**Who needs it**
- An operator of solar parks that runs its own trackers and pays for their repairs.
- It needs a motor-driven slewing drive, one for each row. The drive sits on the head of a post and tilts the row through two square torque tubes, one on each side.
- 5,000 a year.

**Motion and loads**
- ±60° of tracking at 0.38°/s, about ten minutes of running a day. If the controller fails, travel must still end by 70°.
- Torque: 8.8 kN·m rated, 12.2 kN·m peak.
- With the power off it holds any angle, and in a storm 56 kN·m without breaking. Both tubes share the torque evenly.
- Static radial load 120 kN, half on each tube; tilting moment 12 kN·m.
- Free play at the output at most 0.2°.

**What it fits**
- Tubes: 120.4 to 120.8 mm square inside. Each face has two 11 mm holes, 58 mm apart and 40 mm from the tube's end.
- Post head: four M20 bolts, 176 mm apart along the row and 322 mm across it. Posts stand up to 5° out of line with the row.
- Tilt axis at most 260 mm above the post head; tube ends at most 220 mm apart.
- The panels leave a gap of 300 mm over the post. All that isn't inside a tube stays within it.
- At most 90 kg, for the crane on the service truck.

**Supply**
- 24 V DC, at most 460 W at rated torque. The controller has its own box and tilt sensor. It reverses the motor, limits it to 24 A, supplies 12 V for a sensor and counts pulses of motion.

**Environment and service**
- Outdoors in rain and dust, IP65, for 20 years.
- The motor unit can be exchanged on the post while the row stays attached and held.
- Grease can be renewed without dismantling.

**Design reasoning**

**Holding 56 kN·m without power**

The storm load governs this drive. Rated torque at 0.38°/s is only 8,800 × 0.0066 = 58 W, but the standing drive must hold more than six times that torque. A planetary output with a brake would pass the storm back through every gear and leave the row hanging on a friction lining. A one-start worm holds by itself: its lead angle here is about 3.5°, and a friction of 0.12 on flanks at 23° gives a friction angle of 7.4°. The price is efficiency, about 32%, or 25% at a friction of 0.17.

The tilt axis may stand 260 mm high. I put the worm under the wheel at a centre distance of 165 mm, with its own axis 70 mm above the soles, so the output is at 235 mm. With the worm on top, the motor would sit 330 mm higher and be harder to reach.

The teeth bear about 132 mm from the output axis, so 56 kN·m becomes 424 kN along the worm. A straight worm has a contact ratio of about 1.6. With two teeth sharing, each takes 212 kN. A wheel tooth is 9.7 mm thick at its root and 36 mm wide, and with a lever of 4.6 mm it would see about 1,700 MPa. An hourglass worm with 80 mm of thread spans six teeth; if they share evenly, that falls to about 580 MPa. So the worm is an hourglass, and both pieces are forged 42CrMo4 with hard flanks over a tough core.

The wheel needs no full circle of teeth. At 63° of tilt the worm reaches about 81° round from the middle of the toothed sector, and the teeth run to 87°. The two ends of the toothed sector meet milled lugs in the top of the drum at ±63°, so the hard stops need no extra pieces.

**Bearings for the worm and the row**

The worm's bearings have to fit in a barrel of about 80 mm bore. A pair of taper rollers of that size comes nowhere near 424 kN of thrust. I separate the jobs: a needle bearing and a roller thrust bearing, 89308, at each end. At 23° the teeth push the worm away with 180 kN, 90 kN on each needle bearing. The thrust acts 33 mm off the worm's axis and adds 424 × 33 / 165 = 85 kN to one of them. That makes 175 kN against a static rating of 176 kN, so there is no reserve.

Behind each thrust bearing a threaded retainer sets the end play and centres the worm's throat under the wheel. About five turns of its square thread take 424 kN at roughly 170 MPa in shear. Bending governs, though: at the foot of the housing's threads it is 6 × 424,000 × 1.1 / (π × 86 × 5 × 1.9²) = about 570 MPa, above the yield of the usual ductile irons. Before release this thread must be made coarser or longer.

For the output, plain bushes at a friction of 0.1 would take 100 kN × 0.1 × 0.095 m = 950 N·m at peak torque, about 8% of it and more than the motor can spare. I use two full complement cylindrical roller bearings, 190 × 240 × 24, with rollers 66 mm apart. The tilting moment puts 12,000 / 66 = 182 kN on each, the radial load adds 60 kN, and the teeth at peak torque up to 80 kN, since the worm also pushes them sideways, 132 mm from the axis. I count on a static rating of about 320 kN, which the supplier must confirm. Shims set the end play.

**From 4,050 rpm to one turn in sixteen minutes**

The wheel has 65 teeth to the circle, so the worm turns at 4.1 rpm. A compact 24 V brushed motor gives 0.85 N·m at 4,050 rpm, which leaves a ratio of about 980. Three planetary stages would each need about 10:1, and in a ring of 72 teeth that means a sun of eight. Four stages, 7 × 7 × 5 × 4, keep the smallest sun at twelve and share one long ring. The unit lies in line with the worm, across the row, inside the panel gap.

At 75% efficiency the reducer gives the worm 0.85 × 980 × 0.75 = 625 N·m. Rated torque asks 420 N·m, or 540 at the higher friction. Peak torque asks up to 750 N·m, against about 790 at 24 A. At that limit each slow planet loads its pin with 790 / (4 × 0.024) = 8.2 kN. Two needle cages of 9.9 kN static rating carry it, and the pins are held at both ends. The middle stage also runs on needles. The fast planets turn on plain pins.

The last carrier is one forging with the hub that slides over the worm's spline. The other carriers float on their planets, which evens out the load.

**Castings, forgings and the tube joint**

At 5,000 a year, sand casting suits the housing, cover and adapters, all in ductile iron. The housing parts across the output, with 1° of draft or more each way. Cores hollow out the drum and legs, which saves mass; the drum wall is about 9.5 mm. The wheel enters through a bore of 283 mm on the far side, and a cover with a spigot and eight M10 bolts closes it. The foot slots are tangent to a circle round the post.

Each adapter is a 120 mm square with a 6 mm wall. In the storm it carries 28 kN·m, about 200 MPa of shear at the shallow grooves, where the wall is 5.5 mm. That is at or past yield, depending on the grade, but short of breaking. Eight M14 screws clamp it to the hub. Six 14 mm spring pins could take the torque alone at 28 / (6 × 0.0815) = 57 kN each, against about 72 kN in single shear. A slot at the bottom of each flange drains the hub's bore.

In the gear motor, the ring is broached in one pull, suns and loaded planets are hobbed and case hardened, and the six fast planets are pressed from powder. A die-cast rear cover and a drawn aluminium tube close it.

**Wires, assembly and repair**

The motor stands still, so no cable crosses the joint. Six wires end at one connector in the rear cover. A ten-pole magnet and a two-channel Hall latch count the motor's turns, and a filter board sits on the brush terminals. Service loops let the rear cover lift far enough to unplug both boards.

The worm, its bearings and the retainers go in first. The wheel, with the output bearings on its hub, is then slid into mesh with its toothless side at the lugs. Cover, final setting of the retainers, seals and adapters follow. The gear motor is built aside and goes on last, with a dowel and four M8 screws. For a repair those four screws release it. The worm holds the row meanwhile, and a lip seal in the retainer keeps the grease in.

**Check against the brief**

- Travel: met for tracking, ±60°. The end of travel after a controller failure is missed: the lugs stand at ±63°, but the motor may then run into them at full stall current. At 100 A that could be 625 × 100 / 19 × 65 × 0.32 = 68,400 N·m, more than the drive is meant to hold. Before release the drive needs limit switches on the housing that cut the motor ahead of the lugs without the controller's help. Still to be worked out are contacts that break 24 A of direct current, a way past each of them for the motor to run back, and how they join the motor's line, which passes only through the connector.
- Speed: met, 4,050 / 980 / 65 rpm = 0.38°/s.
- Rated torque: met by calculation at both frictions.
- Peak torque: met by calculation at a friction of 0.12. At 0.17 only about 5% is in hand before the worm's bearings and seal take their share, so that case and cold grease are to be tested.
- Holding without power: the self-locking is met by calculation. At 56 kN·m the threads between the retainers and the housing may fail until they are changed. I expect nothing else to break, with about 600 MPa in the worm's root as an estimate, but this is to be tested. The thrust bearing reaches its static rating at 385 × 0.132 = 51 kN·m, so I expect marks on it above that. One needle bearing stands at 175 of 176 kN, so the spread of load along the worm must be worked out; if it adds anything, that bearing needs a higher rating. After such a storm it and the adapters must be inspected.
- Radial load and tilting moment: met for the bearings by calculation, with 242 of about 320 kN before any torque, provided that the supplier confirms that rating. Peak torque on top could bring it to 322, which is over that rating, so the output bearings need a higher one before release. At 56 kN·m the teeth alone put 230 kN on each, so the full tilting moment must not come on top. Nothing in the drive prevents that, and with the radial load it would make 230 + 60 + 182 = 472 kN. Before release the operator must say whether one storm can bring all three; if so, the new rating must cover that too. The castings are to be load tested.
- Free play: to be tested. The backlash of 0.24 mm at 132 mm is 0.10°. The worm's end play and the radial clearance of the bearings add to it, and together must stay below 0.2 mm at the teeth.
- Tubes: the fit is met. The lands are 120 mm across, in tubes of at least 120.4 mm, and the bolts draw the tube onto them. All the holes lie at one distance from the tube's end, so through bolts fit in one direction only; in the other they would cross, and those holes need short blind bolts.
- Post: met. The slots allow 18 mm each way at a radius of 183 mm, or 5.6° where 5° is asked.
- Axis height: met, 235 of 260 mm. Tube ends: met, 190 of 220 mm apart. Panel gap: met, 258 of 300 mm over the feet.
- Mass: met by estimate, 70 to 80 of 90 kg; to be weighed.
- Power: met, 19 A × 24 V = 456 W of 460 W at the motor's rated torque; the drive's rated torque asks less, at most 540 of the 625 N·m at the worm.
- IP65: to be tested. The output seals are a standard form in a size made to order, so the operator should stock them.
- Twenty years: to be tested. The brushes run about 1,200 hours, and the worm's flanks see an estimated 900 MPa at rated torque.
- Motor exchange: met, with four screws.
- Greasing: met for the worm and wheel: a nipple on one side of the barrel lets fresh grease in, and an outlet with a screw plug on the other side lets the old out, which would otherwise stay in. Missed for the reducer, which has no nipple and must be opened. Before release it needs a nipple, an outlet and a way to keep that grease out of the motor. Still to be worked out are a path through four stages whose carriers nearly fill the ring, and a shaft seal for the 2.9 mm between the pinion and the motor's pilot.
- Volume: the processes suit 5,000 a year.

One dependence remains. Without the controller's current limit, a stalled motor would draw about 100 A and overload the reducer. A breaker in the drive would have to pass 24 A and still open before the reducer suffers, which only a trial can settle.

The model doesn't have the changes named above yet: it still lacks the limit switches, the reducer's nipple and outlet, the means to keep its grease out of the motor and any current limit of its own, and it still has the output bearings of about 320 kN and the fine retainer thread.

design.py (build123d, millimetres) builds the pieces and their assembly, and ends with product, the parts list, where each made piece names the folder of its shop programs. Its other words: bodies: what moves as one, the first standing still; joins: how the copies of a body hold; joints: a tree, each at 0 in the pose drawn; stops: copies that meet at the end of a range; couples: gears, screws, belts and cables; cables: drawn only; order: each copy with the way it comes from, and how far; show: about six seconds of the product at work; stands: false if it is held, hung or bolted down; mounted: what a wall, door or bench holds; carries: the load of its use; yearly: how many are made in a year; spec: the ratings, loads, sizes and flows of such a product; drives: what moves each axis; tools: tool points with their payload. Part 1 of 3:

FILE: design.py
"""Vertical worm slewing drive, size 9, for a single-axis solar tracker.

x runs along the output toward the near adapter, y along the worm toward the motor, z up from the soles.
"""

import math
from functools import cache

from build123d import *


# ---------------------------------------------------------------- Axes
AXIS_Z = 235  # output above the soles
CENTRES = 165  # worm below the output
WORM_Z = AXIS_Z - CENTRES
TRAVEL, OVERTRAVEL = 60, 3  # each way: the tracking range, and from there to the hard stops
STOP = TRAVEL + OVERTRAVEL
DRAFT = math.tan(math.radians(1))  # each way from the housing's parting at x = 0

# ---------------------------------------------------------------- Housing, outside
DRUM_R, DRUM_FACE, DRUM_ROUND = 163, 55, 21
DRUM_TAPER = math.tan(math.radians(3))  # toward the near face
JOINT_X, JOINT_R = -49, 167  # the cover's seat
BOSS_R, BOSS_X = 119, 62  # round each output seal
FACET_R, FACET_ANGLE = 127, 36  # the sloping flat on top
LEG_OUT, LEG_IN, LEG_NEAR, LEG_FAR, LEG_TOP = 162, 96, 48, -47, 228
RIB_OUT, RIB_X, RIB_KNEE, RIB_TOP, RIB_TOE = 109, 60, 130, 190, 121
BACK_RIB_X, BACK_RIB_KNEE, BACK_RIB_TOE = -56, 88, -114
FOOT_X, FOOT_T, FOOT_HEEL, FOOT_TIP, FOOT_CORNER, FOOT_LIP = 129, 20, 39, (60, 202), 168, 3
SLOT_X, SLOT_Y, SLOT_L, SLOT_W = 88, 161, 58, 22  # for M20, tangent to a circle round the post
SLOT_ANGLE = math.degrees(math.atan2(SLOT_X, SLOT_Y))
FOOT_ROUND, SLOT_CHAMFER = 3, 2
BARREL_R, NOSE_R, NOSE_Y, NOSE_ROUND = 47.5, 52, 168, 2
NIPPLE_X, NIPPLE_BOSS = 49, 17
OUTLET = (-NIPPLE_X, 0, WORM_Z - 16)  # M10 x 1 for the old grease, across the worm from the nipple and below the cover
PAD_SCREWS, PAD_TAPPED = (88, 78), 18.5  # four M8 hold the motor, far enough from its shell for a socket
PAD_DOWEL, PAD_DOWEL_R, PAD_DOWEL_DEPTH = (10, 20), 59, 11  # takes the motor's torque
BLEND, CROWN = 4, 150  # cast fillets, and the round over the parting
CAST_STOCK = 3  # on faces that are machined

# ---------------------------------------------------------------- Housing, inside
CHAMBER_R, CHAMBER_X, POCKET_ANGLE = 153.5, 44, 270
OPENING_R, LAND_X = 141.5, -25  # the wheel goes in here
SEAT_BOSS_R, SEAT_BOSS_X = 131, 26  # round each output bearing
LUG_R, LUG_X, LUG_THICK, LUG_CUTTER = 122, -24, (5, 17), 12  # the two stop lugs in the top of the drum, so many degrees thick at tip and root
TUNNEL_R, TUNNEL_Y, CORED_R = 41, 50, 36.5  # the worm's room
SADDLE_R, SADDLE_CLEAR, SADDLE_NOTCH = 46, 140, 69  # the iron over each worm bearing, the wheel's room above it, and where it is thick enough to begin
POCKET_Z = 122  # floor of the cored pocket in each leg
COVER_SCREW_R, COVER_SCREWS, COVER_BOLT_L, COVER_TAPPED = 151, 8, 25, 18.5  # M10, all blind
COVER_SCREW_START = 36  # degrees from the bottom, where the worm passes
LOCK_Y = 134  # M5 set screw of each retainer

# ---------------------------------------------------------------- Bearings and seals
OUTPUT_BEARING = dict(bore=190, od=240, width=24, raceway=229, inner_rib=208, outer_rib=224, roller=12, long=14, rollers=56)  # NCF 1838 V
WORM_BEARING = dict(bore=63, od=80, width=45, needle=4, needles=28)  # RNA 6911, C0 176 kN, on the worm's own journal
THRUST_BEARING = dict(bore=40, od=78, height=22, washer=7.5, loose_bore=42, rollers=18)  # 89308, C0 385 kN
SHAFT_BEARING = (40, 62, 12)  # 61908
PLANET_CAGE = (10, 13, 16)  # K 10 x 13 x 16, C0 9.9 kN
NEEDLE_PLAY = 0.025  # ground into the planet, since its needles run on a bought m6 dowel
PLANET_BORE = PLANET_CAGE[1] + NEEDLE_PLAY
OUTPUT_SEAL = (190, 225, 12)  # a standard form in a size made to order
INPUT_SEAL = (35, 47, 7)
END_CAP = (90, 10)
SHIM = (226, 239.5, 0.5)  # cut to order
HUB_PRESS, JOURNAL_PRESS = 0.04, 0.016  # m6 seats of the inner rings
SEAT_PLAY = 0.04  # the output bearings slide into H7 seats
BARREL_PRESS = 0.02  # N7 seats of the needle bearings
SHOULDER_X = 21  # the hub's shoulders
SHIM_X = SHOULDER_X + OUTPUT_BEARING["width"]
SEAT_X, SEAT_R = SHIM_X + SHIM[2], (OUTPUT_BEARING["od"] + SEAT_PLAY) / 2
SEAL_R, SEAL_X = OUTPUT_SEAL[1] / 2, BOSS_X - 1.5 - OUTPUT_SEAL[2]
SEAL_STOP_R = SEAL_R - 2

# ---------------------------------------------------------------- Worm and wheel
MODULE, PRESSURE, HELIX, SHIFT = 4, 20, 3.5, 0.7  # right-handed; the flanks work at 23 degrees
TEETH = 65
WHEEL_R = MODULE * TEETH / 2 / math.cos(math.radians(HELIX))
WHEEL_TIP, WHEEL_ROOT = 136.3, WHEEL_R + MODULE * (SHIFT - 1.25)
WHEEL_FACE = 36
SECTOR = 87  # teeth each side of the middle gap, in degrees; the last tooth carries the stop face
LUG_ANGLE = 180 - SECTOR - STOP
WHEEL_LEAD = 2 * math.pi * WHEEL_R / math.tan(math.radians(HELIX))
GAP_TURN = 360 * WHEEL_FACE / 2 / WHEEL_LEAD  # the middle gap lies on +x at the rim's far side; sector and lug follow it
HUB_X, HUB_BORE, HUB_SHOULDER_R = 66, 140, 103
HUB_LEAD_IN = (3.5, 6)  # for the seal's lip, to DIN 3760
HUB_SCREW_R, HUB_SCREW_ANGLE, HUB_TAPPED, HUB_CORE = 82.5, 12, 32, 12  # M14, in four pairs, drilled through
HUB_PIN, HUB_PIN_R, HUB_PIN_ANGLES = (14, 28), 81.5, (34, 56, 135)  # six spring pins a side take the torque; they fit one way only
HUB_PIN_DEPTH = 17.5
ZERO_MARK = (4, 1)  # a drilled spot at the top of hub and adapters
WORM_TIP, WORM_ROOT, WORM_FILLET = WHEEL_ROOT + 0.9, WHEEL_TIP + 0.7, 1  # the hourglass, as radii about the wheel's axis
WORM_RIM_R, WORM_HALF, WORM_NECK = 38, 40, 52
BACKLASH, END_RELIEF = 0.24, 0.005  # 0.1 degrees at the output; the relief on each flank grows as the square of the turns from the throat
WORM_SEAT_Y = 60  # the needle bearings begin here
WORM_SHOULDER = WORM_SEAT_Y + WORM_BEARING["width"] + 1
THRUST_Y = WORM_SHOULDER + THRUST_BEARING["height"]
WORM_TAIL, WORM_TRACK, SPLINE_Y, WORM_END = 122, 138, 152, 172  # ends of the thrust bearing's seat, the seal's track, the neck and the spline
SPLINE = dict(module=1, teeth=30, tip=15.9, root=13.75)
THREAD_MINOR, THREAD_MAJOR, THREAD_LEAD = 82, 86, 4  # square thread of the retainers, for a disc cutter
THREAD_FROM, THREAD_TO, RELIEF_Y = 129, 155, 126  # in the housing
RETAINER_END, RETAINER_BORE, RETAINER_SPIGOT, SPANNER_R = 155, 37, 4, 33.5

# ---------------------------------------------------------------- Cover and adapters
COVER_R, COVER_T, COVER_SPIGOT = 162.5, 9, 11
COVER_ORING = (278, 3)
COVER_GROOVE = (-JOINT_X - 7, 4, OPENING_R - 2.3)  # from, wide, floor
VENT_R, VENT_TAPPED = 131, 14  # M10 x 1, above the grease
JACK_HOLES = [(0, side * COVER_SCREW_R) for side in (-1, 1)]  # M10: two of the cover's bolts draw it off
SQUARE, SQUARE_CORNER, SQUARE_WALL = 120, 8, 6  # for a close-tolerance roll-formed torque tube, 120.4 +0.4 inside, which its bolts draw onto the lands
ADAPTER_L, FLANGE_D, FLANGE_T = 119, 190, 14
COLLAR, COLLAR_L, COLLAR_GAP = 3, 15, 52  # raised on the four corners; the tube stops on it
FLUTE_FLOOR, FLUTE_DEPTH, FLUTE_R = 12, 3.5, 10.5  # the groove down each face
CROSS_D, CROSS_APART, CROSS_FROM_END = 11, 58, 50
ADAPTER_PILOT, ADAPTER_THROAT, ADAPTER_BLEND = 8, 126, 3
DRAIN = (8, 3)  # wide, deep: lets rain out of the hub at the bottom of each flange

# ---------------------------------------------------------------- Gear motor
# All teeth are module 1 at 25 degrees. Two fast stages of 7:1, a middle one of 5:1 and a slow one of 4:1 run in one ring.
SUN_FORM, PLANET_FORM = dict(module=1, pressure=25, shift=0.2), dict(module=1, pressure=25, shift=-0.2)
RING = dict(PLANET_FORM, teeth=72, tip=37.05, root=34.95)  # the hollow of the ring
TOOTH_PLAY, BORE_CHAMFER = 0.05, 0.4  # the play comes off each gear's tooth


def stage(sun, count, face, disc, pin, cheek=0):
    """A planetary stage: its sun's teeth, its planets' number and width, its carrier's disc, its pins, and the second cheek of a cage."""
    planet = (RING["teeth"] - sun) // 2
    return dict(sun=dict(SUN_FORM, teeth=sun, tip=sun / 2 + 1.1), planet=dict(PLANET_FORM, teeth=planet), orbit=(sun + planet) / 2, ratio=1 + RING["teeth"] / sun,
                count=count, face=face, disc=disc, pin=pin, cheek=cheek)


# The planets of both cages run on needles; their teeth are crowned by 0.01
SLOW, MIDDLE, FAST = stage(24, 4, 33, 3, (10, 50), 7), stage(18, 3, 16.5, 7, (10, 28), 6), stage(12, 3, 10, 8, (8, 16))
WINDOW_SIDE, WINDOW_CORNER, WINDOW_FLOOR = 2.2, 3.2, 6  # beside a planet's tips, and from the axis
SUN_STEP, SUN_PRESS, SUN_SINK = 0.6, 0.03, 0.3  # a sun's end is stepped down to a ground seat, and lies under its carrier's face
SHELL_D, SHELL_WALL, SHELL_LEAD_IN = 95, 2, (0.5, 1.4)
SHELL_SEAT_R, SHELL_SEAT_L = 45.8, 12  # both ends of the drawn tube are bored
BODY_R, RING_R = SHELL_SEAT_R - 0.075, 45  # the shell's two lands, and all that it slides over
SHELL_ORING, FACE_ORING, CONNECTOR_ORING = (88, 2), (94, 2), (21, 2)
ORING_GROOVE = (2.65, 1.6)  # wide, deep
MOTOR_FLANGE_R, MOTOR_FLANGE_T, MOTOR_SPIGOT, MOTOR_BOSS, GEAR_PILOT, EAR_R = 51, 10, 5, 20, 3, 7.5
RING_SCREW_R, RING_SCREWS, RING_TAPPED = 41, 6, 11.5  # M4, with as many spring pins between them, which take the torque
RING_PIN, RING_PIN_DEPTHS = (5, 12), (5.5, 7.5)  # in the flange and in the ring
PLATE_SCREW_R, PLATE_SCREWS, PLATE_TAPPED = 42, 6, 8  # M3
RING_WAIST_R, RING_COLLAR = 42, 16
CARRIER_R, PIN_PLAY, PIN_SINK, END_PLAY = RING["root"] - 0.15, 0.05, 0.7, 0.2
PIN_PRESS = 0.02  # reamed so much under size; an m6 dowel adds 0.01
PINION_PRESS = 0.024  # an S6 bore on the motor's h6 shaft
THRUST_WASHER = (28, 69.4, 0.5)
SPACING = THRUST_WASHER[2] + 2 * END_PLAY  # from a stage to the next carrier


def stage_length(size):
    return size["disc"] + END_PLAY + size["face"] + (END_PLAY + size["cheek"] if size["cheek"] else 0)


RING_Y = NOSE_Y + MOTOR_BOSS
SHAFT_BEARING_Y, SHAFT_DISC_Y = NOSE_Y - 2, NOSE_Y + 14
SLOW_Y = RING_Y + GEAR_PILOT + 1  # the output carrier's full disc begins here
MIDDLE_Y = SLOW_Y + stage_length(SLOW) + SPACING
SECOND_Y = MIDDLE_Y + stage_length(MIDDLE) + SPACING
FIRST_Y = SECOND_Y + stage_length(FAST) + SPACING
PLATE_Y = FIRST_Y + stage_length(FAST) + SPACING + GEAR_PILOT
RING_L = PLATE_Y - RING_Y
SLOW_SUN_L, MIDDLE_SUN_L, FAST_SUN_L, PINION_L = 47.5, 31, 18, 12
STEM_R, STEM_BLEND, STEM_GAP = 6, 2, 1.5  # the slow sun's stem ends just short of the worm, which so keeps the suns in their carriers
STEM_L = MIDDLE_Y + MIDDLE["disc"] - SUN_SINK - SLOW_SUN_L - WORM_END - STEM_GAP
PLATE_T = 4
MOTOR_Y = PLATE_Y + PLATE_T
MOTOR_D, MOTOR_L, MOTOR_PILOT, MOTOR_SHAFT, MOTOR_NOSE, MOTOR_TAIL, MOTOR_SCREW_R = 76, 100, 22, 8, 5, 6, 22.5
MOTOR_BACK = MOTOR_Y + MOTOR_L
PINION_Y = FIRST_Y + FAST["disc"] + 0.7
PINION_BORE = MOTOR_NOSE - PINION_PRESS
PILLAR_L, PILLAR_X = 25, 33
LID_Y = MOTOR_BACK + PILLAR_L  # the rear cover's inner face
LID_T, LID_SKIRT, LID_BOSS_R, LID_BOSS, LID_LIP = 4, 10, 15, 15, 1
PRY_NOTCH = (25, 2, 4)  # the cutter, wide, deep: two under the rear cover's rim
SHELL_Y = NOSE_Y + MOTOR_FLANGE_T
SHELL_L = LID_Y - LID_LIP - 0.6 - SHELL_Y

# Boards on the motor's rear shield; (u, v) is (x, -z) about the motor's axis.
BOARD_T, BOARD_LIFT = 1.6, 4
BOARD_Y = MOTOR_BACK + BOARD_LIFT
SENSOR_BOARD = (42, -33, -5)  # wide, from v, to v
SENSOR_HOLES, SENSOR_PLUG = [(-16.5, -16), (16.5, -16)], (0, -27)
FILTER_BOARD = [(39, 11), (39, 18), (29, 31.5), (12, 41), (-12, 41), (-29, 31.5), (-39, 18), (-39, 11)]
FILTER_HOLES, MOTOR_TABS, FILTER_PLUG = [(-29.5, 15.5), (7.5, 15)], [(-17, 18), (-17, 31)], (20, 24.5)
MAGNET, MAGNET_GAP = (20, MOTOR_TAIL + 0.05, 4), 2  # ten poles on its face; its bore leaves room for the glue
HALL_R = MAGNET[0] / 2  # the latch lies under the magnet's rim, where the radial and the tangential field are both strong
CONNECTOR_THREAD, CONNECTOR_L, CONNECTOR_Y = 20, 15.6, LID_Y + LID_BOSS  # M20 x 1.5

DRILL_POINT = 0.3  # its length over its diameter
UP = (Align.CENTER, Align.CENTER, Align.MIN)
DOWN = (Align.CENTER, Align.CENTER, Align.MAX)
OUTPUT_AXIS = Axis((0, 0, AXIS_Z), (1, 0, 0))
WORM_AXIS = Axis((0, 0, WORM_Z), (0, 1, 0))
# Each has z outward along its axis, from the middle of the drive.
NEAR = Plane((0, 0, AXIS_Z), x_dir=(0, 0, -1), z_dir=(1, 0, 0)).location
FAR = Plane((0, 0, AXIS_Z), x_dir=(0, 0, -1), z_dir=(-1, 0, 0)).location
MOTOR_END = Plane((0, 0, WORM_Z), x_dir=(1, 0, 0), z_dir=(0, 1, 0)).location
CAP_END = Plane((0, 0, WORM_Z), x_dir=(1, 0, 0), z_dir=(0, -1, 0)).location
FLIP = Rot(180, 0, 0)


# ---------------------------------------------------------------- Sketch helpers
def polar(r, degrees):
    return r * math.cos(math.radians(degrees)), r * math.sin(math.radians(degrees))


def circle_of(r, count, start=0):
    return [polar(r, start + 360 * k / count) for k in range(count)]


def outline(*corners):
    """A closed sketch through corners (u, v) or (u, v, fillet radius)."""
    points = [c[:2] for c in corners]
    turn = sum(a[0] * b[1] - b[0] * a[1] for a, b in zip(points, points[1:] + points[:1]))
    with BuildSketch(mode=Mode.PRIVATE) as sketch:
        Polygon(*(points if turn > 0 else points[::-1]), align=None)
        for c in corners:
            if len(c) > 2:
                fillet(sketch.vertices().sort_by_distance((c[0], c[1], 0))[0], c[2])
    return sketch.sketch


def section(corners):
    """The half section (r, z) of a round piece, ready to revolve about z."""
    return Plane.XZ * outline(*corners)


def undercut(r, z):
    """DIN 509 E 0.8 x 0.3: the corners from a shoulder at z out to the ground seat above it."""
    return [(r - 0.3, z, 0.8), (r - 0.3, z + 1.4), (r, z + 2.5)]


def half_tooth(r, module, teeth, shift=0, play=0, pressure=20, helix=0, **_):
    """Half the angle that an involute tooth takes at radius r, in degrees."""
    normal, lean = math.tan(math.radians(pressure)), math.cos(math.radians(helix))
    pitch, across = module * teeth / 2 / lean, math.atan(normal / lean)
    here = math.acos(min(1, pitch * math.cos(across) / r))
    return math.degrees((math.pi / 2 + 2 * shift * normal) / teeth - play / 2 / pitch + math.tan(across) - across - math.tan(here) + here)


def gear_radii(module, teeth, shift=0, tip=None, root=None, pressure=20, **_):
    """Root, start of the involute, and tip."""
    pitch = module * teeth / 2
    root = root or pitch + module * (shift - 1.25)
    return root, max(root, pitch * math.cos(math.radians(pressure))), tip or pitch + module * (shift + 1)


def gear_outline(gear, play, turn=0):
    """A spur gear with a tooth on +x; a negative play gives the hollow that takes it."""
    root, low, tip = gear_radii(**gear)
    flank = [(r, half_tooth(r, play=play, **gear)) for r in (low, (2 * low + tip) / 3, tip)]
    step = 360 / gear["teeth"]
    with BuildSketch(mode=Mode.PRIVATE) as sketch:
        with BuildLine():
            for k in range(gear["teeth"]):
                at = turn + k * step
                for side in (-1, 1):
                    ThreePointArc(*[polar(r, at + side * a) for r, a in flank])
                    if low > root:
                        Line(polar(root, at + side * flank[0][1]), polar(low, at + side * flank[0][1]))
                ThreePointArc(*[polar(tip, at + side * flank[2][1]) for side in (-1, 0, 1)])
                ThreePointArc(polar(root, at + flank[0][1]), polar(root, at + step / 2), polar(root, at + step - flank[0][1]))
        make_face()
    return sketch.sketch


def thread_groove(corners, start, end, middle):
    """The turns of a right-hand groove along z from start to past end; it passes +x at z = middle. corners: (r, z from its middle)."""
    with BuildPart(mode=Mode.PRIVATE) as turn:
        with BuildLine() as path:
            Helix(THREAD_LEAD, THREAD_LEAD, corners[0][0])
        sweep(section(corners), path.line, is_frenet=True)
    phase = Rot(0, 0, 360 * (start - middle) / THREAD_LEAD)
    return [Pos(0, 0, start + k * THREAD_LEAD) * phase * turn.part for k in range(math.ceil((end - start) / THREAD_LEAD))]


# ---------------------------------------------------------------- Housing
FACET = Plane((DRUM_FACE, 0, AXIS_Z + FACET_R), z_dir=(math.sin(math.radians(FACET_ANGLE)), 0, math.cos(math.radians(FACET_ANGLE))))
COVER_HOLES = [polar(COVER_SCREW_R, COVER_SCREW_START + k * (360 - 2 * COVER_SCREW_START) / (COVER_SCREWS - 1)) for k in range(COVER_SCREWS)]
PAD_HOLES = [(u * PAD_SCREWS[0] / 2, v * PAD_SCREWS[1] / 2) for u in (-1, 1) for v in (-1, 1)]
PAD_PIN = (0, -PAD_DOWEL_R)
SLOTS = [(u * SLOT_X, v * SLOT_Y, -u * v * SLOT_ANGLE) for u in (-1, 1) for v in (-1, 1)]
# The seats of an output bearing and its seal, (r, distance from the middle), alike in housing and cover.
OUTPUT_SEATS = [(SEAT_R + 1, SEAT_BOSS_X), (SEAT_R, SEAT_BOSS_X + 1), (SEAT_R, SEAT_X), (SEAL_STOP_R, SEAT_X), (SEAL_STOP_R, SEAL_X), (SEAL_R, SEAL_X), (SEAL_R, BOSS_X - 1), (SEAL_R + 1, BOSS_X)]
THREAD_TOOTH, THREAD_GROOVE, THREAD_MOUTH = 1.9, 2.08, 2.26  # the retainer's tooth; the housing's groove at its floor and its mouth


def hollow_edges(part, keep=lambda middle: True):
    """The sharp inside corners of a solid whose middle passes the test."""
    faces = {}
    for face in part.faces():
        for edge in face.edges():
            faces.setdefault(edge, []).append(face)
    found = []
    for edge, pair in faces.items():
        if len(pair) == 2 and edge.length > 0.01 and keep(edge @ 0.5):
            one, other = (f.normal_at(edge @ 0.5) for f in pair)
            if one.get_angle(other) > 3 and part.is_inside(edge @ 0.5 + (one - other).normalized() * 0.2):
                found.append(edge)
    return found


def foot_plan():
    """Both feet of one leg, seen from above."""
    half = [(FOOT_HEEL, LEG_OUT + FOOT_LIP - FOOT_HEEL * DRAFT, 8), (*FOOT_TIP, 12), (FOOT_X, FOOT_CORNER, 12), (FOOT_X, LEG_IN + FOOT_X * DRAFT, 6)]
    return outline((0, LEG_OUT + FOOT_LIP, CROWN), *half, (0, LEG_IN, CROWN), *[(-c[0], *c[1:]) for c in half[::-1]])


def ears(grow=0):
    """The five ears of the motor's face."""
    with BuildSketch(mode=Mode.PRIVATE) as plan:
        for u, v in [*PAD_HOLES, PAD_PIN]:
            SlotCenterPoint((0.9 * u, 0.9 * v), (u, v), 2 * (EAR_R + grow))
    return plan.sketch


def leg_and_feet(stock):
    """One leg with its two ribs, its two feet and the barrel's end, on the +y side."""
    inside, wide, ridge = LEG_IN - 15, FOOT_X + 10, FOOT_T + SLOT_X * DRAFT
    with BuildPart(mode=Mode.PRIVATE) as leg:
        extrude(outline((0, LEG_OUT, CROWN), (LEG_NEAR, LEG_OUT - LEG_NEAR * DRUM_TAPER, 10), (LEG_NEAR, RIB_OUT, 7), (FOOT_X, RIB_OUT - (FOOT_X - LEG_NEAR) * DRAFT), (FOOT_X, inside),
                        (-FOOT_X, inside), (-FOOT_X, RIB_OUT - (FOOT_X + LEG_FAR) * DRAFT), (LEG_FAR, RIB_OUT, 7), (LEG_FAR, LEG_OUT + LEG_FAR * DRAFT, 5)), LEG_TOP)
        extrude(Plane.XZ * outline((RIB_TOE, 0), (RIB_TOE, FOOT_T - 5), (RIB_X, RIB_KNEE, 60), (RIB_X, RIB_TOP, 6), (LEG_NEAR + 1, RIB_TOP + 14), (LEG_NEAR + 1, LEG_TOP), (BACK_RIB_X, LEG_TOP),
                                   (BACK_RIB_X, BACK_RIB_KNEE, 20), (BACK_RIB_TOE, FOOT_T - 5), (BACK_RIB_TOE, 0)), -NOSE_Y, mode=Mode.INTERSECT)
    with BuildPart(mode=Mode.PRIVATE) as feet:
        add(leg.part)
        extrude(Plane.XZ * outline((wide, 0), (wide, ridge - wide * DRAFT), (0, ridge, CROWN), (-wide, ridge - wide * DRAFT), (-wide, 0)), -FOOT_TIP[1] - 10)
        fillet(hollow_edges(feet.part, lambda p: p.Z < ridge + 1 and p.Y > inside + 1), BLEND)
        extrude(foot_plan(), ridge + BLEND + 2, mode=Mode.INTERSECT)
        tops = [edge for face in feet.faces().filter_by(GeomType.PLANE) if 0.99 < face.normal_at().Z < 0.9999 for edge in face.edges()]
        rim = foot_plan().wire()
        fillet([edge for edge in tops if rim.distance_to(Vector(edge.position_at(0.5).X, edge.position_at(0.5).Y)) < 0.01], FOOT_ROUND)
    with BuildPart(mode=Mode.PRIVATE) as whole:
        add(leg.part)
        with Locations(MOTOR_END * Pos(0, 0, RIB_OUT - 6) * Rot(0, 0, 90)):
            Cylinder(NOSE_R, NOSE_Y + stock - RIB_OUT + 6, align=UP)
        fillet(hollow_edges(whole.part, lambda p: p.Z < WORM_Z + NOSE_R + 1 and p.Y > RIB_OUT - 1), BLEND - 1)
        extrude(outline((-wide, LEG_IN + wide * DRAFT), (0, LEG_IN, CROWN), (wide, LEG_IN + wide * DRAFT), (wide, 0), (-wide, 0)), LEG_TOP, mode=Mode.SUBTRACT)
    return whole.part, feet.part


@cache
def housing_skin(stock=0):
    """The outside; stock is added to the round faces that are machined."""
    leg, feet = leg_and_feet(stock)
    back = JOINT_X - 26
    with BuildPart(mode=Mode.PRIVATE) as web:  # the rib runs on into the seal boss
        extrude(Pos(0, 0, RIB_TOP - 20) * outline((LEG_NEAR - 8, LEG_IN + (LEG_NEAR - 8) * DRAFT), (RIB_X, LEG_IN + RIB_X * DRAFT), (RIB_X, RIB_OUT - 5), (LEG_NEAR - 8, RIB_OUT - 5)), 60)
    with BuildPart(mode=Mode.PRIVATE) as skin:
        revolve(Plane.XZ * Pos(0, AXIS_Z) * outline((back, 0), (back, DRUM_R + back * DRAFT), (0, DRUM_R, CROWN), (DRUM_FACE, DRUM_R - DRUM_FACE * DRUM_TAPER, DRUM_ROUND), (DRUM_FACE, 0)), OUTPUT_AXIS)
        with Locations(CAP_END * Rot(0, 0, 90)):
            Cylinder(BARREL_R, 2 * LOCK_Y)
        fillet(hollow_edges(skin.part), 2 * BLEND)
        add([leg, leg.mirror(Plane.XZ)])
        fillet(hollow_edges(skin.part, lambda p: abs(p.Y) > LEG_IN + 4 and p.X > LEG_NEAR - 8 and p.Z > WORM_Z + NOSE_R + 3), BLEND - 1)
        add([web.part, web.part.mirror(Plane.XZ)])
        fillet(hollow_edges(skin.part, lambda p: abs(abs(p.Y) - LEG_IN) < 2), BLEND - 1)
        add([feet, feet.mirror(Plane.XZ)])
        split(bisect_by=FACET, keep=Keep.BOTTOM)
        fillet(skin.faces().filter_by(FACET).edges(), BLEND)
        revolve(NEAR * section([(0, DRUM_FACE - 1), (BOSS_R + 2, DRUM_FACE - 1), (BOSS_R + 2, DRUM_FACE), (BOSS_R, DRUM_FACE + 1.5), (BOSS_R - 0.5, BOSS_X + stock), (0, BOSS_X + stock)]), OUTPUT_AXIS)
        with Locations(Plane((TUNNEL_R - 5, 0, WORM_Z), z_dir=(1, 0, 0))):
            Cone(NIPPLE_BOSS / 2 + 2, NIPPLE_BOSS / 2, NIPPLE_X - TUNNEL_R + 5, align=UP)
        with Locations(Plane((5 - TUNNEL_R, 0, OUTLET[2]), z_dir=(-1, 0, 0))):  # faced for the plug's seal
            Cone(NIPPLE_BOSS / 2 + 2, NIPPLE_BOSS / 2, NIPPLE_X - TUNNEL_R + 5 + stock, align=UP)
        extrude(MOTOR_END * Pos(0, 0, NOSE_Y + stock) * ears(), PAD_TAPPED + 6 + stock, dir=(0, -1, 0))
        revolve(FAR * section([(0, stock - JOINT_X), (JOINT_R - stock, stock - JOINT_X), (JOINT_R - stock / 2, -back + 1), (0, -back + 1)]), OUTPUT_AXIS, mode=Mode.SUBTRACT)
    return skin.part


LUG_STOCK = 1  # on each stop face, in degrees


@cache
def housing_core():
    """The cored room: wheel chamber, worm tunnel and leg pockets, less the stop lugs. It runs out through all four bores."""
    out, bore, land = NOSE_Y + 40, OPENING_R - CAST_STOCK, LAND_X - 2
    with BuildPart(mode=Mode.PRIVATE) as saddles:
        with Locations(*[end * Pos(0, 0, TUNNEL_Y + 4) for end in (CAP_END, MOTOR_END)]):
            Cylinder(SADDLE_R, WORM_SEAT_Y, align=UP)
        with Locations(NEAR):
            Cylinder(SADDLE_CLEAR, 2 * BOSS_X, mode=Mode.SUBTRACT)
        with BuildSketch(Plane.XY.offset(WORM_Z + CORED_R - 6.5)):
            RectangleRounded(WHEEL_FACE, 2 * SADDLE_NOTCH, 5)
        extrude(amount=SADDLE_R, mode=Mode.SUBTRACT)
    with BuildPart(mode=Mode.PRIVATE) as core:
        revolve(NEAR * section([(0, JOINT_X - 10), (bore, JOINT_X - 10), (bore, land, 4), (CHAMBER_R, land + 10, 6), (CHAMBER_R, SEAT_BOSS_X, 5), (SEAT_R - CAST_STOCK, SEAT_BOSS_X, 2),
                                (SEAT_R - CAST_STOCK, SEAT_X - CAST_STOCK, 3), (SEAL_STOP_R - CAST_STOCK, SEAT_X - CAST_STOCK, 2), (SEAL_STOP_R - CAST_STOCK, BOSS_X + 10), (0, BOSS_X + 10)]), OUTPUT_AXIS)
        pocket = [(SEAT_BOSS_R - 6, SEAT_BOSS_X - 10), (CHAMBER_R - 0.5, SEAT_BOSS_X - 10), (CHAMBER_R - 2, CHAMBER_X, 11), (SEAT_BOSS_R, CHAMBER_X, 5), (SEAT_BOSS_R, SEAT_BOSS_X - 1, 3), (SEAT_BOSS_R - 6, SEAT_BOSS_X - 1)]
        revolve(NEAR * Rot(0, 0, -POCKET_ANGLE / 2) * section(pocket), OUTPUT_AXIS, POCKET_ANGLE)
        cast = LUG_ANGLE + LUG_STOCK
        top = NEAR * Rot(0, 0, 180 + GAP_TURN)
        roof = [(bore + 1, land - 1), (DRUM_R, land - 1), (DRUM_R, SEAT_BOSS_X + 1), (bore + 1, SEAT_BOSS_X + 1)]  # under the facet
        revolve(top * Rot(0, 0, -cast) * section(roof), OUTPUT_AXIS, 2 * cast, mode=Mode.SUBTRACT)
        with BuildSketch(Plane(top * Pos(0, 0, land - 1))):
            for side in (-1, 1):
                add(outline(*[polar(r, side * (cast - back)) for r, back in ((LUG_R, 0), (OPENING_R, 0), (OPENING_R, LUG_THICK[1]), (LUG_R, LUG_THICK[0]))]))
        extrude(amount=SEAT_BOSS_X - land + 2, mode=Mode.SUBTRACT)
        add(saddles.part, mode=Mode.SUBTRACT)
        with BuildPart() as pockets:
            with Locations((8, 0, POCKET_Z)):
                Box(56, 2 * (CHAMBER_R - 2), AXIS_Z - POCKET_Z - 10, align=UP)
            fillet(pockets.edges(), 9)
            with Locations(NEAR):
                Cylinder(SEAT_BOSS_R + 4, 2 * BOSS_X, mode=Mode.SUBTRACT)
        tunnel = [(TUNNEL_R, TUNNEL_Y), (CORED_R, TUNNEL_Y + 5), (CORED_R, RELIEF_Y + 3), (CORED_R + 2, RELIEF_Y + 5), (CORED_R + 2, out), (0, out)]
        revolve(MOTOR_END * section(tunnel + [(r, -y) for r, y in tunnel[::-1]]), WORM_AXIS)
    return core.part


# The cutter's way along each stop face, (u, v) about the output from inside to outside.
STOP_CUTS = [[tuple((Rot(0, 0, 180 + GAP_TURN + side * LUG_ANGLE) * Pos(r, side * LUG_CUTTER / 2)).position)[:2] for r in (LUG_R - LUG_CUTTER, OPENING_R - LUG_CUTTER / 2 - 0.5)] for side in (-1, 1)]
STOP_FLOOR = WHEEL_FACE / 2 + 1.5

# One end of the barrel, (r, distance from the middle): shoulder, bearing seat, the thrust bearing's room, relief, thread and the bore of the cap or the motor's spigot.
WORM_SEAT_R, CAP_R, CAP_FLOOR = (WORM_BEARING["od"] - BARREL_PRESS) / 2, END_CAP[0] / 2, NOSE_Y - END_CAP[1]
WORM_WAY_R, THRUST_ROOM_R = WORM_RIM_R + 0.5, THREAD_MINOR / 2
BARREL_END = [(0, TUNNEL_Y), (WORM_WAY_R, TUNNEL_Y), (WORM_WAY_R, WORM_SEAT_Y), (WORM_SEAT_R, WORM_SEAT_Y), (WORM_SEAT_R, WORM_SHOULDER - 0.7), (WORM_SEAT_R + 0.7, WORM_SHOULDER), (THRUST_ROOM_R, WORM_SHOULDER),
              (THRUST_ROOM_R, RELIEF_Y), (THREAD_MAJOR / 2 + 0.3, RELIEF_Y), (THREAD_MAJOR / 2 + 0.3, THREAD_FROM), (THREAD_MINOR / 2, THREAD_FROM),
              (THREAD_MINOR / 2, THREAD_TO), (THREAD_MAJOR / 2 + 0.5, THREAD_TO), (THREAD_MAJOR / 2 + 0.5, CAP_FLOOR), (CAP_R, CAP_FLOOR), (CAP_R, NOSE_Y - 0.7), (CAP_R + 0.7, NOSE_Y), (0, NOSE_Y)]
GROOVE_AT = LOCK_Y - (THREAD_GROOVE - THREAD_TOOTH) / 2 + 0.01  # the retainer's tooth bears on the outer flank
THREAD_START = (RELIEF_Y + THREAD_FROM) / 2  # the groove begins in the relief
LOCK_HOLES = [(NOSE_R, y, WORM_Z) for y in (-GROOVE_AT, GROOVE_AT)]


def make_housing():
    floor, mouth = (THREAD_MAJOR / 2, THREAD_GROOVE / 2), (THREAD_MINOR / 2 - 0.2, THREAD_MOUTH / 2)
    thread = thread_groove([(floor[0], -floor[1]), floor, mouth, (mouth[0], -mouth[1])], THREAD_START, THREAD_TO + 2, GROOVE_AT)
    with BuildPart() as housing:
        add(housing_skin())
        add(housing_core(), mode=Mode.SUBTRACT)
        revolve(NEAR * section([(0, JOINT_X), (OPENING_R + 1.5, JOINT_X), (OPENING_R, JOINT_X + 1.5), (OPENING_R, LUG_X), (0, LUG_X)]), OUTPUT_AXIS, mode=Mode.SUBTRACT)
        revolve(NEAR * section([(0, SEAT_BOSS_X - 1), (SEAT_R + 1, SEAT_BOSS_X - 1), *OUTPUT_SEATS, (0, BOSS_X)]), OUTPUT_AXIS, mode=Mode.SUBTRACT)
        with BuildSketch(Plane(NEAR * Pos(0, 0, LUG_X))):
            for inner, outer in STOP_CUTS:
                SlotCenterPoint((Vector(inner) + Vector(outer)) / 2, outer, LUG_CUTTER)
        extrude(amount=STOP_FLOOR - LUG_X, mode=Mode.SUBTRACT)
        fillet(housing.edges().filter_by(GeomType.CIRCLE).filter_by(lambda e: abs(e.radius - NOSE_R) < 0.01 and abs(e.arc_center.Y + NOSE_Y) < 0.01), NOSE_ROUND)
        for end in (CAP_END, MOTOR_END):
            revolve(end * section(BARREL_END), WORM_AXIS, mode=Mode.SUBTRACT)
            for turn in thread:
                add(end * turn, mode=Mode.SUBTRACT)
        with Locations(*[FAR * Pos(u, v, -JOINT_X) for u, v in COVER_HOLES]):
            Hole(10 / 2, COVER_TAPPED)
        with Locations(*[MOTOR_END * Pos(u, v, NOSE_Y) for u, v in PAD_HOLES]):
            Hole(8 / 2, PAD_TAPPED)
        with Locations(MOTOR_END * Pos(*PAD_PIN, NOSE_Y)):
            Hole((PAD_DOWEL[0] - PIN_PRESS) / 2, PAD_DOWEL_DEPTH + 0.5)
        with Locations(*[Plane(at, z_dir=(1, 0, 0)) for at in LOCK_HOLES]):
            Hole(5 / 2, NOSE_R - CORED_R)
        with Locations(Plane((NIPPLE_X, 0, WORM_Z), z_dir=(1, 0, 0))):
            Hole(8 / 2, NIPPLE_X - CORED_R + 5)
        with Locations(Plane(OUTLET, z_dir=(-1, 0, 0))):
            Hole(10 / 2, NIPPLE_X - CORED_R + 5)
        with BuildSketch():
            with Locations(*[Pos(x, y) * Rot(0, 0, turn) for x, y, turn in SLOTS]):
                SlotOverall(SLOT_L, SLOT_W)
        extrude(amount=FOOT_T + BLEND + 2, mode=Mode.SUBTRACT)
        with BuildSketch(Plane.XY.offset(FOOT_T - SLOT_CHAMFER)):
            with Locations(*[Pos(x, y) * Rot(0, 0, turn) for x, y, turn in SLOTS]):
                SlotOverall(SLOT_L, SLOT_W)
        extrude(amount=SLOT_CHAMFER + 1, taper=-45, mode=Mode.SUBTRACT)
    return housing.part


# ---------------------------------------------------------------- Cover: z is the distance from the middle of the drive
COVER_FACE = -JOINT_X + COVER_T
COVER_NOSE, COVER_SPIGOT_R = -JOINT_X - COVER_SPIGOT, OPENING_R - 0.04
COVER_SECTION = [*OUTPUT_SEATS, (BOSS_R, BOSS_X), (BOSS_R, COVER_FACE), (COVER_R - 1, COVER_FACE), (COVER_R, COVER_FACE - 1), (COVER_R, -JOINT_X), (COVER_SPIGOT_R, -JOINT_X),
                 (COVER_SPIGOT_R, COVER_GROOVE[0] + COVER_GROOVE[1]), (COVER_GROOVE[2], COVER_GROOVE[0] + COVER_GROOVE[1]), (COVER_GROOVE[2], COVER_GROOVE[0]), (COVER_SPIGOT_R, COVER_GROOVE[0]),
                 (COVER_SPIGOT_R, COVER_NOSE + 1), (COVER_SPIGOT_R - 1, COVER_NOSE), (COVER_SPIGOT_R - 4, COVER_NOSE, 3), (SEAT_BOSS_R - 1, SEAT_BOSS_X, 3)]


def make_cover():
    with BuildPart() as cover:
        revolve(section(COVER_SECTION), Axis.Z)
        with Locations(*[(u, v, COVER_FACE) for u, v in COVER_HOLES]):
            Hole(11 / 2, COVER_T)
        with Locations(*[(u, v, COVER_FACE) for u, v in JACK_HOLES]):
            Hole(10 / 2, COVER_T)
        with Locations((-VENT_R, 0, COVER_FACE)):
            Hole(10 / 2, VENT_TAPPED)
            Hole(9 / 2)
    return cover.part


# ---------------------------------------------------------------- Wheel with its hub: z along the output, +x toward the worm
HUB_HOLES = [polar(HUB_SCREW_R, 90 * k + side * HUB_SCREW_ANGLE) for k in range(4) for side in (-1, 1)]
HUB_PINS = [polar(HUB_PIN_R, side * angle) for angle in HUB_PIN_ANGLES for side in (-1, 1)]
HUB_SEAT_R, HUB_SEAL_R = (OUTPUT_BEARING["bore"] + HUB_PRESS) / 2, (OUTPUT_SEAL[0] - 0.1) / 2  # the bearing passes the seal's track without touching it
HUB_SECTION = [(HUB_SHOULDER_R + 2, WHEEL_FACE / 2), (HUB_SHOULDER_R, WHEEL_FACE / 2, 1.2), (HUB_SHOULDER_R, SHOULDER_X), *undercut(HUB_SEAT_R, SHOULDER_X), (HUB_SEAT_R, SHIM_X),
               (HUB_SEAL_R - 0.3, SHIM_X + 1.2), (HUB_SEAL_R - 0.3, SEAL_X - 1), (HUB_SEAL_R, SEAL_X), (HUB_SEAL_R, HUB_X - HUB_LEAD_IN[1]), (HUB_SEAL_R - HUB_LEAD_IN[0], HUB_X), (HUB_BORE / 2 + 1, HUB_X), (HUB_BORE / 2, HUB_X - 1)]
WHEEL_BACK_R, STOP_BLEND = HUB_SHOULDER_R + 3, 10.5
WHEEL_GEAR = dict(module=MODULE, teeth=TEETH, shift=SHIFT, pressure=PRESSURE, helix=HELIX)
WORM_PHASE = 90 + 180 + TEETH * GAP_TURN  # from the worm's own x to where it stands in that mesh


def wheel_plan(grow=0):
    """The toothed sector, whose two ends are the stop faces, and the plain back."""
    end = SECTOR - 0.02
    apex = -grow / math.sin(math.radians(end))
    with BuildSketch(mode=Mode.PRIVATE) as plan:
        Circle(WHEEL_TIP + grow)
        with Locations(Rot(0, 0, GAP_TURN) * Pos(apex, 0)):
            Polygon((0, 0), polar(2 * WHEEL_TIP, end), (-3 * WHEEL_TIP, 0), polar(2 * WHEEL_TIP, -end), align=None, mode=Mode.SUBTRACT)
        Circle(WHEEL_BACK_R + grow)
        fillet([v for v in plan.vertices() if math.hypot(v.X, v.Y) < WHEEL_ROOT and abs(v.Y) > 1], STOP_BLEND - grow)
    return plan.sketch


def make_wheel():
    step, reach = 360 / TEETH, WHEEL_FACE / 2 + 1
    flank = [(r, step / 2 - half_tooth(r, **WHEEL_GEAR)) for r in (WHEEL_ROOT, (WHEEL_ROOT + WHEEL_TIP) / 2, WHEEL_TIP + 0.5)]
    with BuildSketch(mode=Mode.PRIVATE) as gap:
        with BuildLine():
            for side in (-1, 1):
                ThreePointArc(*[polar(r, side * a) for r, a in flank])
            for r, a in (flank[0], flank[2]):
                Line(polar(r, -a), polar(r, a))
        make_face()
    with BuildPart(mode=Mode.PRIVATE) as cut:
        loft([(Pos(0, 0, z) * Rot(0, 0, 360 * z / WHEEL_LEAD) * gap.sketch).face() for z in (-reach, reach)], ruled=True)
    count = round(SECTOR / step)
    with BuildPart() as wheel:
        extrude(wheel_plan(), WHEEL_FACE / 2, both=True)
        add([Rot(0, 0, GAP_TURN + k * step) * cut.part for k in range(-count, count + 1)], mode=Mode.SUBTRACT)
        Cylinder(HUB_SHOULDER_R - 1, 2 * HUB_X, mode=Mode.SUBTRACT)
        revolve(section(HUB_SECTION + [(r, -z, *more) for r, z, *more in HUB_SECTION[::-1]]), Axis.Z)
        for face in (Pos(0, 0, HUB_X), FLIP * Pos(0, 0, HUB_X)):
            with Locations(*[face * Pos(u, v) for u, v in HUB_HOLES]):
                Hole(14 / 2, HUB_TAPPED)
                Hole(HUB_CORE / 2, HUB_X + 1)
            with Locations(*[face * Pos(u, v) for u, v in HUB_PINS]):
                Hole(HUB_PIN[0] / 2, HUB_PIN_DEPTH)
                Hole(HUB_CORE / 2, HUB_X + 1)
                with Locations((0, 0, -HUB_PIN_DEPTH)):
                    Cone(0, HUB_PIN[0] / 2, DRILL_POINT * HUB_PIN[0], align=DOWN, mode=Mode.SUBTRACT)
            with Locations(face * Pos(-HUB_SCREW_R, 0)):
                Hole(ZERO_MARK[0] / 2, ZERO_MARK[1])
    return wheel.part


# ---------------------------------------------------------------- Hourglass worm: z toward the motor; the groove passes +x at the throat
JOURNAL_R, THRUST_SEAT_R, WORM_SEAL_R = WORM_BEARING["bore"] / 2, (THRUST_BEARING["bore"] + JOURNAL_PRESS) / 2, INPUT_SEAL[0] / 2
WORM_SIDE = [(WORM_RIM_R, WORM_HALF), (JOURNAL_R - 0.3, WORM_NECK, 6), (JOURNAL_R - 0.3, WORM_SEAT_Y - 2), (JOURNAL_R, WORM_SEAT_Y - 1), (JOURNAL_R, WORM_SHOULDER - 1.5), (JOURNAL_R - 0.5, WORM_SHOULDER),
             *undercut(THRUST_SEAT_R, WORM_SHOULDER), (THRUST_SEAT_R, WORM_TAIL - 1), (THRUST_SEAT_R - 1, WORM_TAIL)]
SPLINE_NECK_R, SPLINE_FROM = SPLINE["root"] - 0.05, SPLINE_Y + 1.5  # the hob runs out over the neck
WORM_NOSE = [*undercut(WORM_SEAL_R, WORM_TAIL), (WORM_SEAL_R, WORM_TRACK), (SPLINE_NECK_R, WORM_TRACK + 7, 4), (SPLINE_NECK_R, SPLINE_FROM), (SPLINE["tip"], SPLINE_FROM + 2.2),
             (SPLINE["tip"], WORM_END - 1.5), (SPLINE["tip"] - 1.5, WORM_END)]
WORM_TURNS, WORM_MOUTH = 4, WORM_TIP - 0.6  # the groove has run out so far from the throat, and opens above the crests


def flank_point(depth, turns):
    """A point on the groove's flank so far from the wheel's axis, as (along, across) the wheel's tooth: the worm takes the tooth's own involute, and so bears on a line."""
    along, across = polar(depth, half_tooth(depth, **WHEEL_GEAR))
    return complex(along, across + BACKLASH / 2 + END_RELIEF * turns**2)


def ball_centre(depth, turns, r):
    """The centre of a circle of radius r in the groove that touches the flank there."""
    tangent = flank_point(depth + 0.01, turns) - flank_point(depth - 0.01, turns)
    return flank_point(depth, turns) - 1j * r * tangent / abs(tangent)


def on_worm(point, turns):
    """After so many turns the groove lies on a tooth of the wheel: a point of that tooth as the worm's (r, z)."""
    turned = point * complex(*polar(1, 360 * turns / TEETH))
    return CENTRES - turned.real, turned.imag


FLANK_END = WORM_ROOT - 0.56 * WORM_FILLET  # the root's fillet begins here


def groove_section(turns):
    """Two hollow flanks and a rounded root, in the plane through the worm's axis."""
    centre, end = ball_centre(FLANK_END, turns, WORM_FILLET), flank_point(FLANK_END, turns)
    halfway = (end - centre) / WORM_FILLET + 1
    side = [flank_point(WORM_MOUTH, turns), flank_point((WORM_MOUTH + FLANK_END) / 2, turns), end, centre + WORM_FILLET * halfway / abs(halfway), centre + WORM_FILLET]
    corners = [on_worm(p, turns) for p in side + [p.conjugate() for p in side[::-1]]]
    at = [(*polar(r, 360 * turns), z) for r, z in corners]
    arcs = [Edge.make_three_point_arc(*at[k:k + 3]) for k in (0, 2, 5, 7)]
    return Wire([*arcs[:2], Edge.make_line(at[4], at[5]), *arcs[2:], Edge.make_line(at[9], at[0])])


def make_worm():
    tail = [(r, -z, *more) for r, z, *more in WORM_SIDE[::-1]]
    with BuildPart() as worm:
        revolve(section([*WORM_SIDE, *WORM_NOSE, (0, WORM_END), (0, -WORM_TAIL), *tail]), Axis.Z)
        Torus(CENTRES, WORM_TIP, mode=Mode.SUBTRACT)  # the throat
        for half in range(round(-2 * WORM_TURNS), round(2 * WORM_TURNS)):
            add(Solid.make_loft([groove_section((half + k / 16) / 2) for k in range(17)]), mode=Mode.SUBTRACT)
        with BuildSketch(Plane.XY.offset(SPLINE_Y)):
            Circle(WORM_SEAL_R)
            add(gear_outline(dict(SPLINE, tip=SPLINE["tip"] + 0.1), TOOTH_PLAY / 2), mode=Mode.SUBTRACT)
        extrude(amount=WORM_END - SPLINE_Y, mode=Mode.SUBTRACT)
    return worm.part


# ---------------------------------------------------------------- Retainer: z is the distance from the middle of the drive
RETAINER_MAJOR, RETAINER_MINOR, RETAINER_NOSE_R = THREAD_MAJOR - 0.3, THREAD_MINOR - 0.3, THREAD_MINOR / 2 - 1
RETAINER_FROM, RETAINER_SEAL_Y, THREAD_CHAMFER = THREAD_FROM + 1, THRUST_Y + 3, 2.3
RETAINER_SEAT_R, RETAINER_SPIGOT_R, RETAINER_TIP = INPUT_SEAL[1] / 2, THRUST_BEARING["loose_bore"] / 2 - 0.05, THRUST_Y - RETAINER_SPIGOT  # the spigot centres the thrust bearing's washer
RETAINER_INSIDE = [(RETAINER_SEAT_R + 1.7, RETAINER_END), (RETAINER_SEAT_R + 1, RETAINER_END - 0.7), (RETAINER_SEAT_R + 1, RETAINER_SEAL_Y + INPUT_SEAL[2] + 4), (RETAINER_SEAT_R, RETAINER_SEAL_Y + INPUT_SEAL[2] + 1),
                   (RETAINER_SEAT_R, RETAINER_SEAL_Y), (RETAINER_BORE / 2, RETAINER_SEAL_Y), (RETAINER_BORE / 2, RETAINER_TIP)]
RETAINER_OUTSIDE = [(RETAINER_SPIGOT_R - 0.7, RETAINER_TIP), (RETAINER_SPIGOT_R, RETAINER_TIP + 0.7), (RETAINER_SPIGOT_R, THRUST_Y), (RETAINER_NOSE_R - 0.5, THRUST_Y), (RETAINER_NOSE_R, THRUST_Y + 0.5), (RETAINER_NOSE_R, RETAINER_FROM),
                    (RETAINER_MAJOR / 2 - THREAD_CHAMFER, RETAINER_FROM), (RETAINER_MAJOR / 2, RETAINER_FROM + THREAD_CHAMFER), (RETAINER_MAJOR / 2, RETAINER_END - THREAD_CHAMFER), (RETAINER_MAJOR / 2 - THREAD_CHAMFER, RETAINER_END)]
SPANNER_HOLES, SPANNER_HOLE = circle_of(SPANNER_R, 4, 45), (6, 8)  # for a pin spanner


def make_retainer():
    floor, mouth, half = RETAINER_MINOR / 2, RETAINER_MAJOR / 2 + 0.5, (THREAD_LEAD - THREAD_TOOTH) / 2
    with BuildPart() as retainer:
        revolve(section(RETAINER_OUTSIDE + RETAINER_INSIDE), Axis.Z)
        for turn in thread_groove([(floor, -half), (floor, half), (mouth, half), (mouth, -half)], RETAINER_FROM - 2.5, RETAINER_END + 1.5, LOCK_Y + THREAD_LEAD / 2):
            add(turn, mode=Mode.SUBTRACT)
        with Locations(*[(u, v, RETAINER_END) for u, v in SPANNER_HOLES]):
            Hole(SPANNER_HOLE[0] / 2, SPANNER_HOLE[1])
    return retainer.part


# ---------------------------------------------------------------- Adapter: z outward from the hub's face
CROSS_Z, ZERO_MARK_R = ADAPTER_L - CROSS_FROM_END, FLANGE_D / 2 - 6
ADAPTER_PIN_DEPTH = HUB_PIN[1] - HUB_PIN_DEPTH + 0.5


def square_outline(half, corner, depth=FLUTE_DEPTH, flute=FLUTE_R):
    """The square with a shallow groove down the middle of each face."""
    with BuildSketch(mode=Mode.PRIVATE) as square:
        RectangleRounded(2 * half, 2 * half, corner)
        with PolarLocations(half - depth + flute, 4):
            SlotCenterToCenter(FLUTE_FLOOR, 2 * flute, rotation=90, mode=Mode.SUBTRACT)
    return square.sketch


def collar_outline(grow=0):
    """The square with its four corners raised."""
    with BuildSketch(mode=Mode.PRIVATE) as collar:
        RectangleRounded(SQUARE + 2 * (COLLAR + grow), SQUARE + 2 * (COLLAR + grow), SQUARE_CORNER + COLLAR + grow)
        for floor, wide in ((0, COLLAR_GAP), (FLUTE_DEPTH, FLUTE_FLOOR)):
            with PolarLocations(SQUARE / 2 + grow - floor + FLUTE_R, 4):
                SlotCenterToCenter(wide, 2 * FLUTE_R, rotation=90, mode=Mode.SUBTRACT)
    return collar.sketch


def adapter_hollow():
    return square_outline(SQUARE / 2 - SQUARE_WALL, 4, FLUTE_DEPTH - 0.5, FLUTE_R + SQUARE_WALL)

def adapter_core(beyond=0):
    with BuildPart(mode=Mode.PRIVATE) as core:
        extrude(Pos(0, 0, -ADAPTER_PILOT - beyond) * adapter_hollow(), ADAPTER_L + ADAPTER_PILOT + 2 * beyond)
        revolve(section([(ADAPTER_THROAT / 2, -ADAPTER_PILOT - beyond), (SQUARE, -ADAPTER_PILOT - beyond), (SQUARE, FLANGE_T + 4), (ADAPTER_THROAT / 2 + 16, FLANGE_T + 4), (ADAPTER_THROAT / 2, 4)]), Axis.Z, mode=Mode.SUBTRACT)
    return core.part


ADAPTER_PILOT_R = HUB_BORE / 2 - 0.08
ADAPTER_SECTION = [(ADAPTER_PILOT_R - 1, -ADAPTER_PILOT), (ADAPTER_PILOT_R, 1 - ADAPTER_PILOT), (ADAPTER_PILOT_R, 0), (FLANGE_D / 2 - 0.5, 0), (FLANGE_D / 2, 0.5), (FLANGE_D / 2, FLANGE_T)]


def make_adapter():
    with BuildPart() as adapter:
        revolve(section([(0, -ADAPTER_PILOT), *ADAPTER_SECTION, (0, FLANGE_T)]), Axis.Z)
        extrude(Pos(0, 0, FLANGE_T) * collar_outline(), COLLAR_L)
        fillet(hollow_edges(adapter.part, lambda p: abs(p.Z - FLANGE_T) < 0.1), ADAPTER_BLEND)
        extrude(Pos(0, 0, FLANGE_T + COLLAR_L) * square_outline(SQUARE / 2, SQUARE_CORNER), ADAPTER_L - FLANGE_T - COLLAR_L)
        chamfer(adapter.faces().sort_by(Axis.Z)[-1].edges(), 1)
        add(adapter_core(1), mode=Mode.SUBTRACT)
        with Locations(*[(u, v, FLANGE_T) for u, v in HUB_HOLES]):
            Hole(15 / 2, FLANGE_T + 1)
        with Locations(*HUB_PINS):
            Cylinder(HUB_PIN[0] / 2, ADAPTER_PIN_DEPTH, align=UP, mode=Mode.SUBTRACT)
        with Locations((FLANGE_D / 2 - 20, 0, DRAIN[1])):
            Box(50, DRAIN[0], ADAPTER_PILOT + DRAIN[1], align=DOWN, mode=Mode.SUBTRACT)
        for turn in (0, 90):
            with Locations(*[Rot(0, 0, turn) * Pos(side * CROSS_APART / 2, 0, CROSS_Z) * Rot(90, 0, 0) for side in (-1, 1)]):
                Cylinder(CROSS_D / 2, SQUARE + 2, mode=Mode.SUBTRACT)
        with Locations((-ZERO_MARK_R, 0, FLANGE_T)):
            Hole(ZERO_MARK[0] / 2, ZERO_MARK[1])
    return adapter.part


# ---------------------------------------------------------------- Gear motor: z runs toward the motor's rear
RING_HOLES, RING_PINS = circle_of(RING_SCREW_R, RING_SCREWS), circle_of(RING_SCREW_R, RING_SCREWS, 180 / RING_SCREWS)
PLATE_HOLES = circle_of(PLATE_SCREW_R, PLATE_SCREWS)
MOTOR_HOLES = circle_of(MOTOR_SCREW_R, 4, 45)
PILOT_R = RING["root"] - 0.03  # centres on the tips of the ring's teeth
FACE_GROOVE_R = (FACE_ORING[0] + FACE_ORING[1]) / 2
BORE_CLIP = (65, 2.15)  # groove for DIN 472 62 x 2
SHAFT_CLIP = (37.5, 1.85)  # groove for DIN 471 40 x 1.75


def oring_groove(start):
    """The corners of a groove for the shell's O-ring, with rising z."""
    floor = SHELL_SEAT_R - ORING_GROOVE[1]
    return [(BODY_R, start), (floor, start), (floor, start + ORING_GROOVE[0]), (BODY_R, start + ORING_GROOVE[0])]


FLANGE_GROOVE_Z, LID_GROOVE_Z = MOTOR_FLANGE_T + 1.8, -LID_LIP - 5.5
SHAFT_SEAT_R, SHAFT_SEAT_Z, SHAFT_CLIP_Z = SHAFT_BEARING[1] / 2, SHAFT_BEARING_Y - NOSE_Y, SHAFT_BEARING_Y + SHAFT_BEARING[2] - NOSE_Y
MOTOR_FLANGE_FRONT = [(CAP_R - 0.53, -MOTOR_SPIGOT), (CAP_R - 0.03, 0.5 - MOTOR_SPIGOT), (CAP_R - 0.03, 0)]
MOTOR_FLANGE_BACK = [(BODY_R, MOTOR_FLANGE_T), *oring_groove(FLANGE_GROOVE_Z), (BODY_R, MOTOR_BOSS - 0.5), (BODY_R - 0.5, MOTOR_BOSS), (PILOT_R, MOTOR_BOSS), (PILOT_R, MOTOR_BOSS + GEAR_PILOT - 0.5), (PILOT_R - 0.5, MOTOR_BOSS + GEAR_PILOT)]
MOTOR_FLANGE_BORE = [(SHAFT_SEAT_R + 0.7, MOTOR_BOSS + GEAR_PILOT), (SHAFT_SEAT_R, MOTOR_BOSS + GEAR_PILOT - 0.7), (SHAFT_SEAT_R, SHAFT_CLIP_Z + BORE_CLIP[1]), (BORE_CLIP[0] / 2, SHAFT_CLIP_Z + BORE_CLIP[1]),
                     (BORE_CLIP[0] / 2, SHAFT_CLIP_Z), (SHAFT_SEAT_R, SHAFT_CLIP_Z), (SHAFT_SEAT_R, SHAFT_SEAT_Z), (SHAFT_SEAT_R - 2, SHAFT_SEAT_Z), (SHAFT_SEAT_R - 2, -MOTOR_SPIGOT)]
PAD_PIN_HOLE = PAD_DOWEL[0] + 0.2


def motor_flange_plan(grow=0):
    with BuildSketch(mode=Mode.PRIVATE) as plan:
        Circle(MOTOR_FLANGE_R + grow)
        add(ears(0.5 + grow))
        fillet([v for v in plan.vertices() if abs(math.hypot(v.X, v.Y) - MOTOR_FLANGE_R - grow) < 0.01 and abs(v.Y) > 1], 7 - grow)
    return plan.sketch
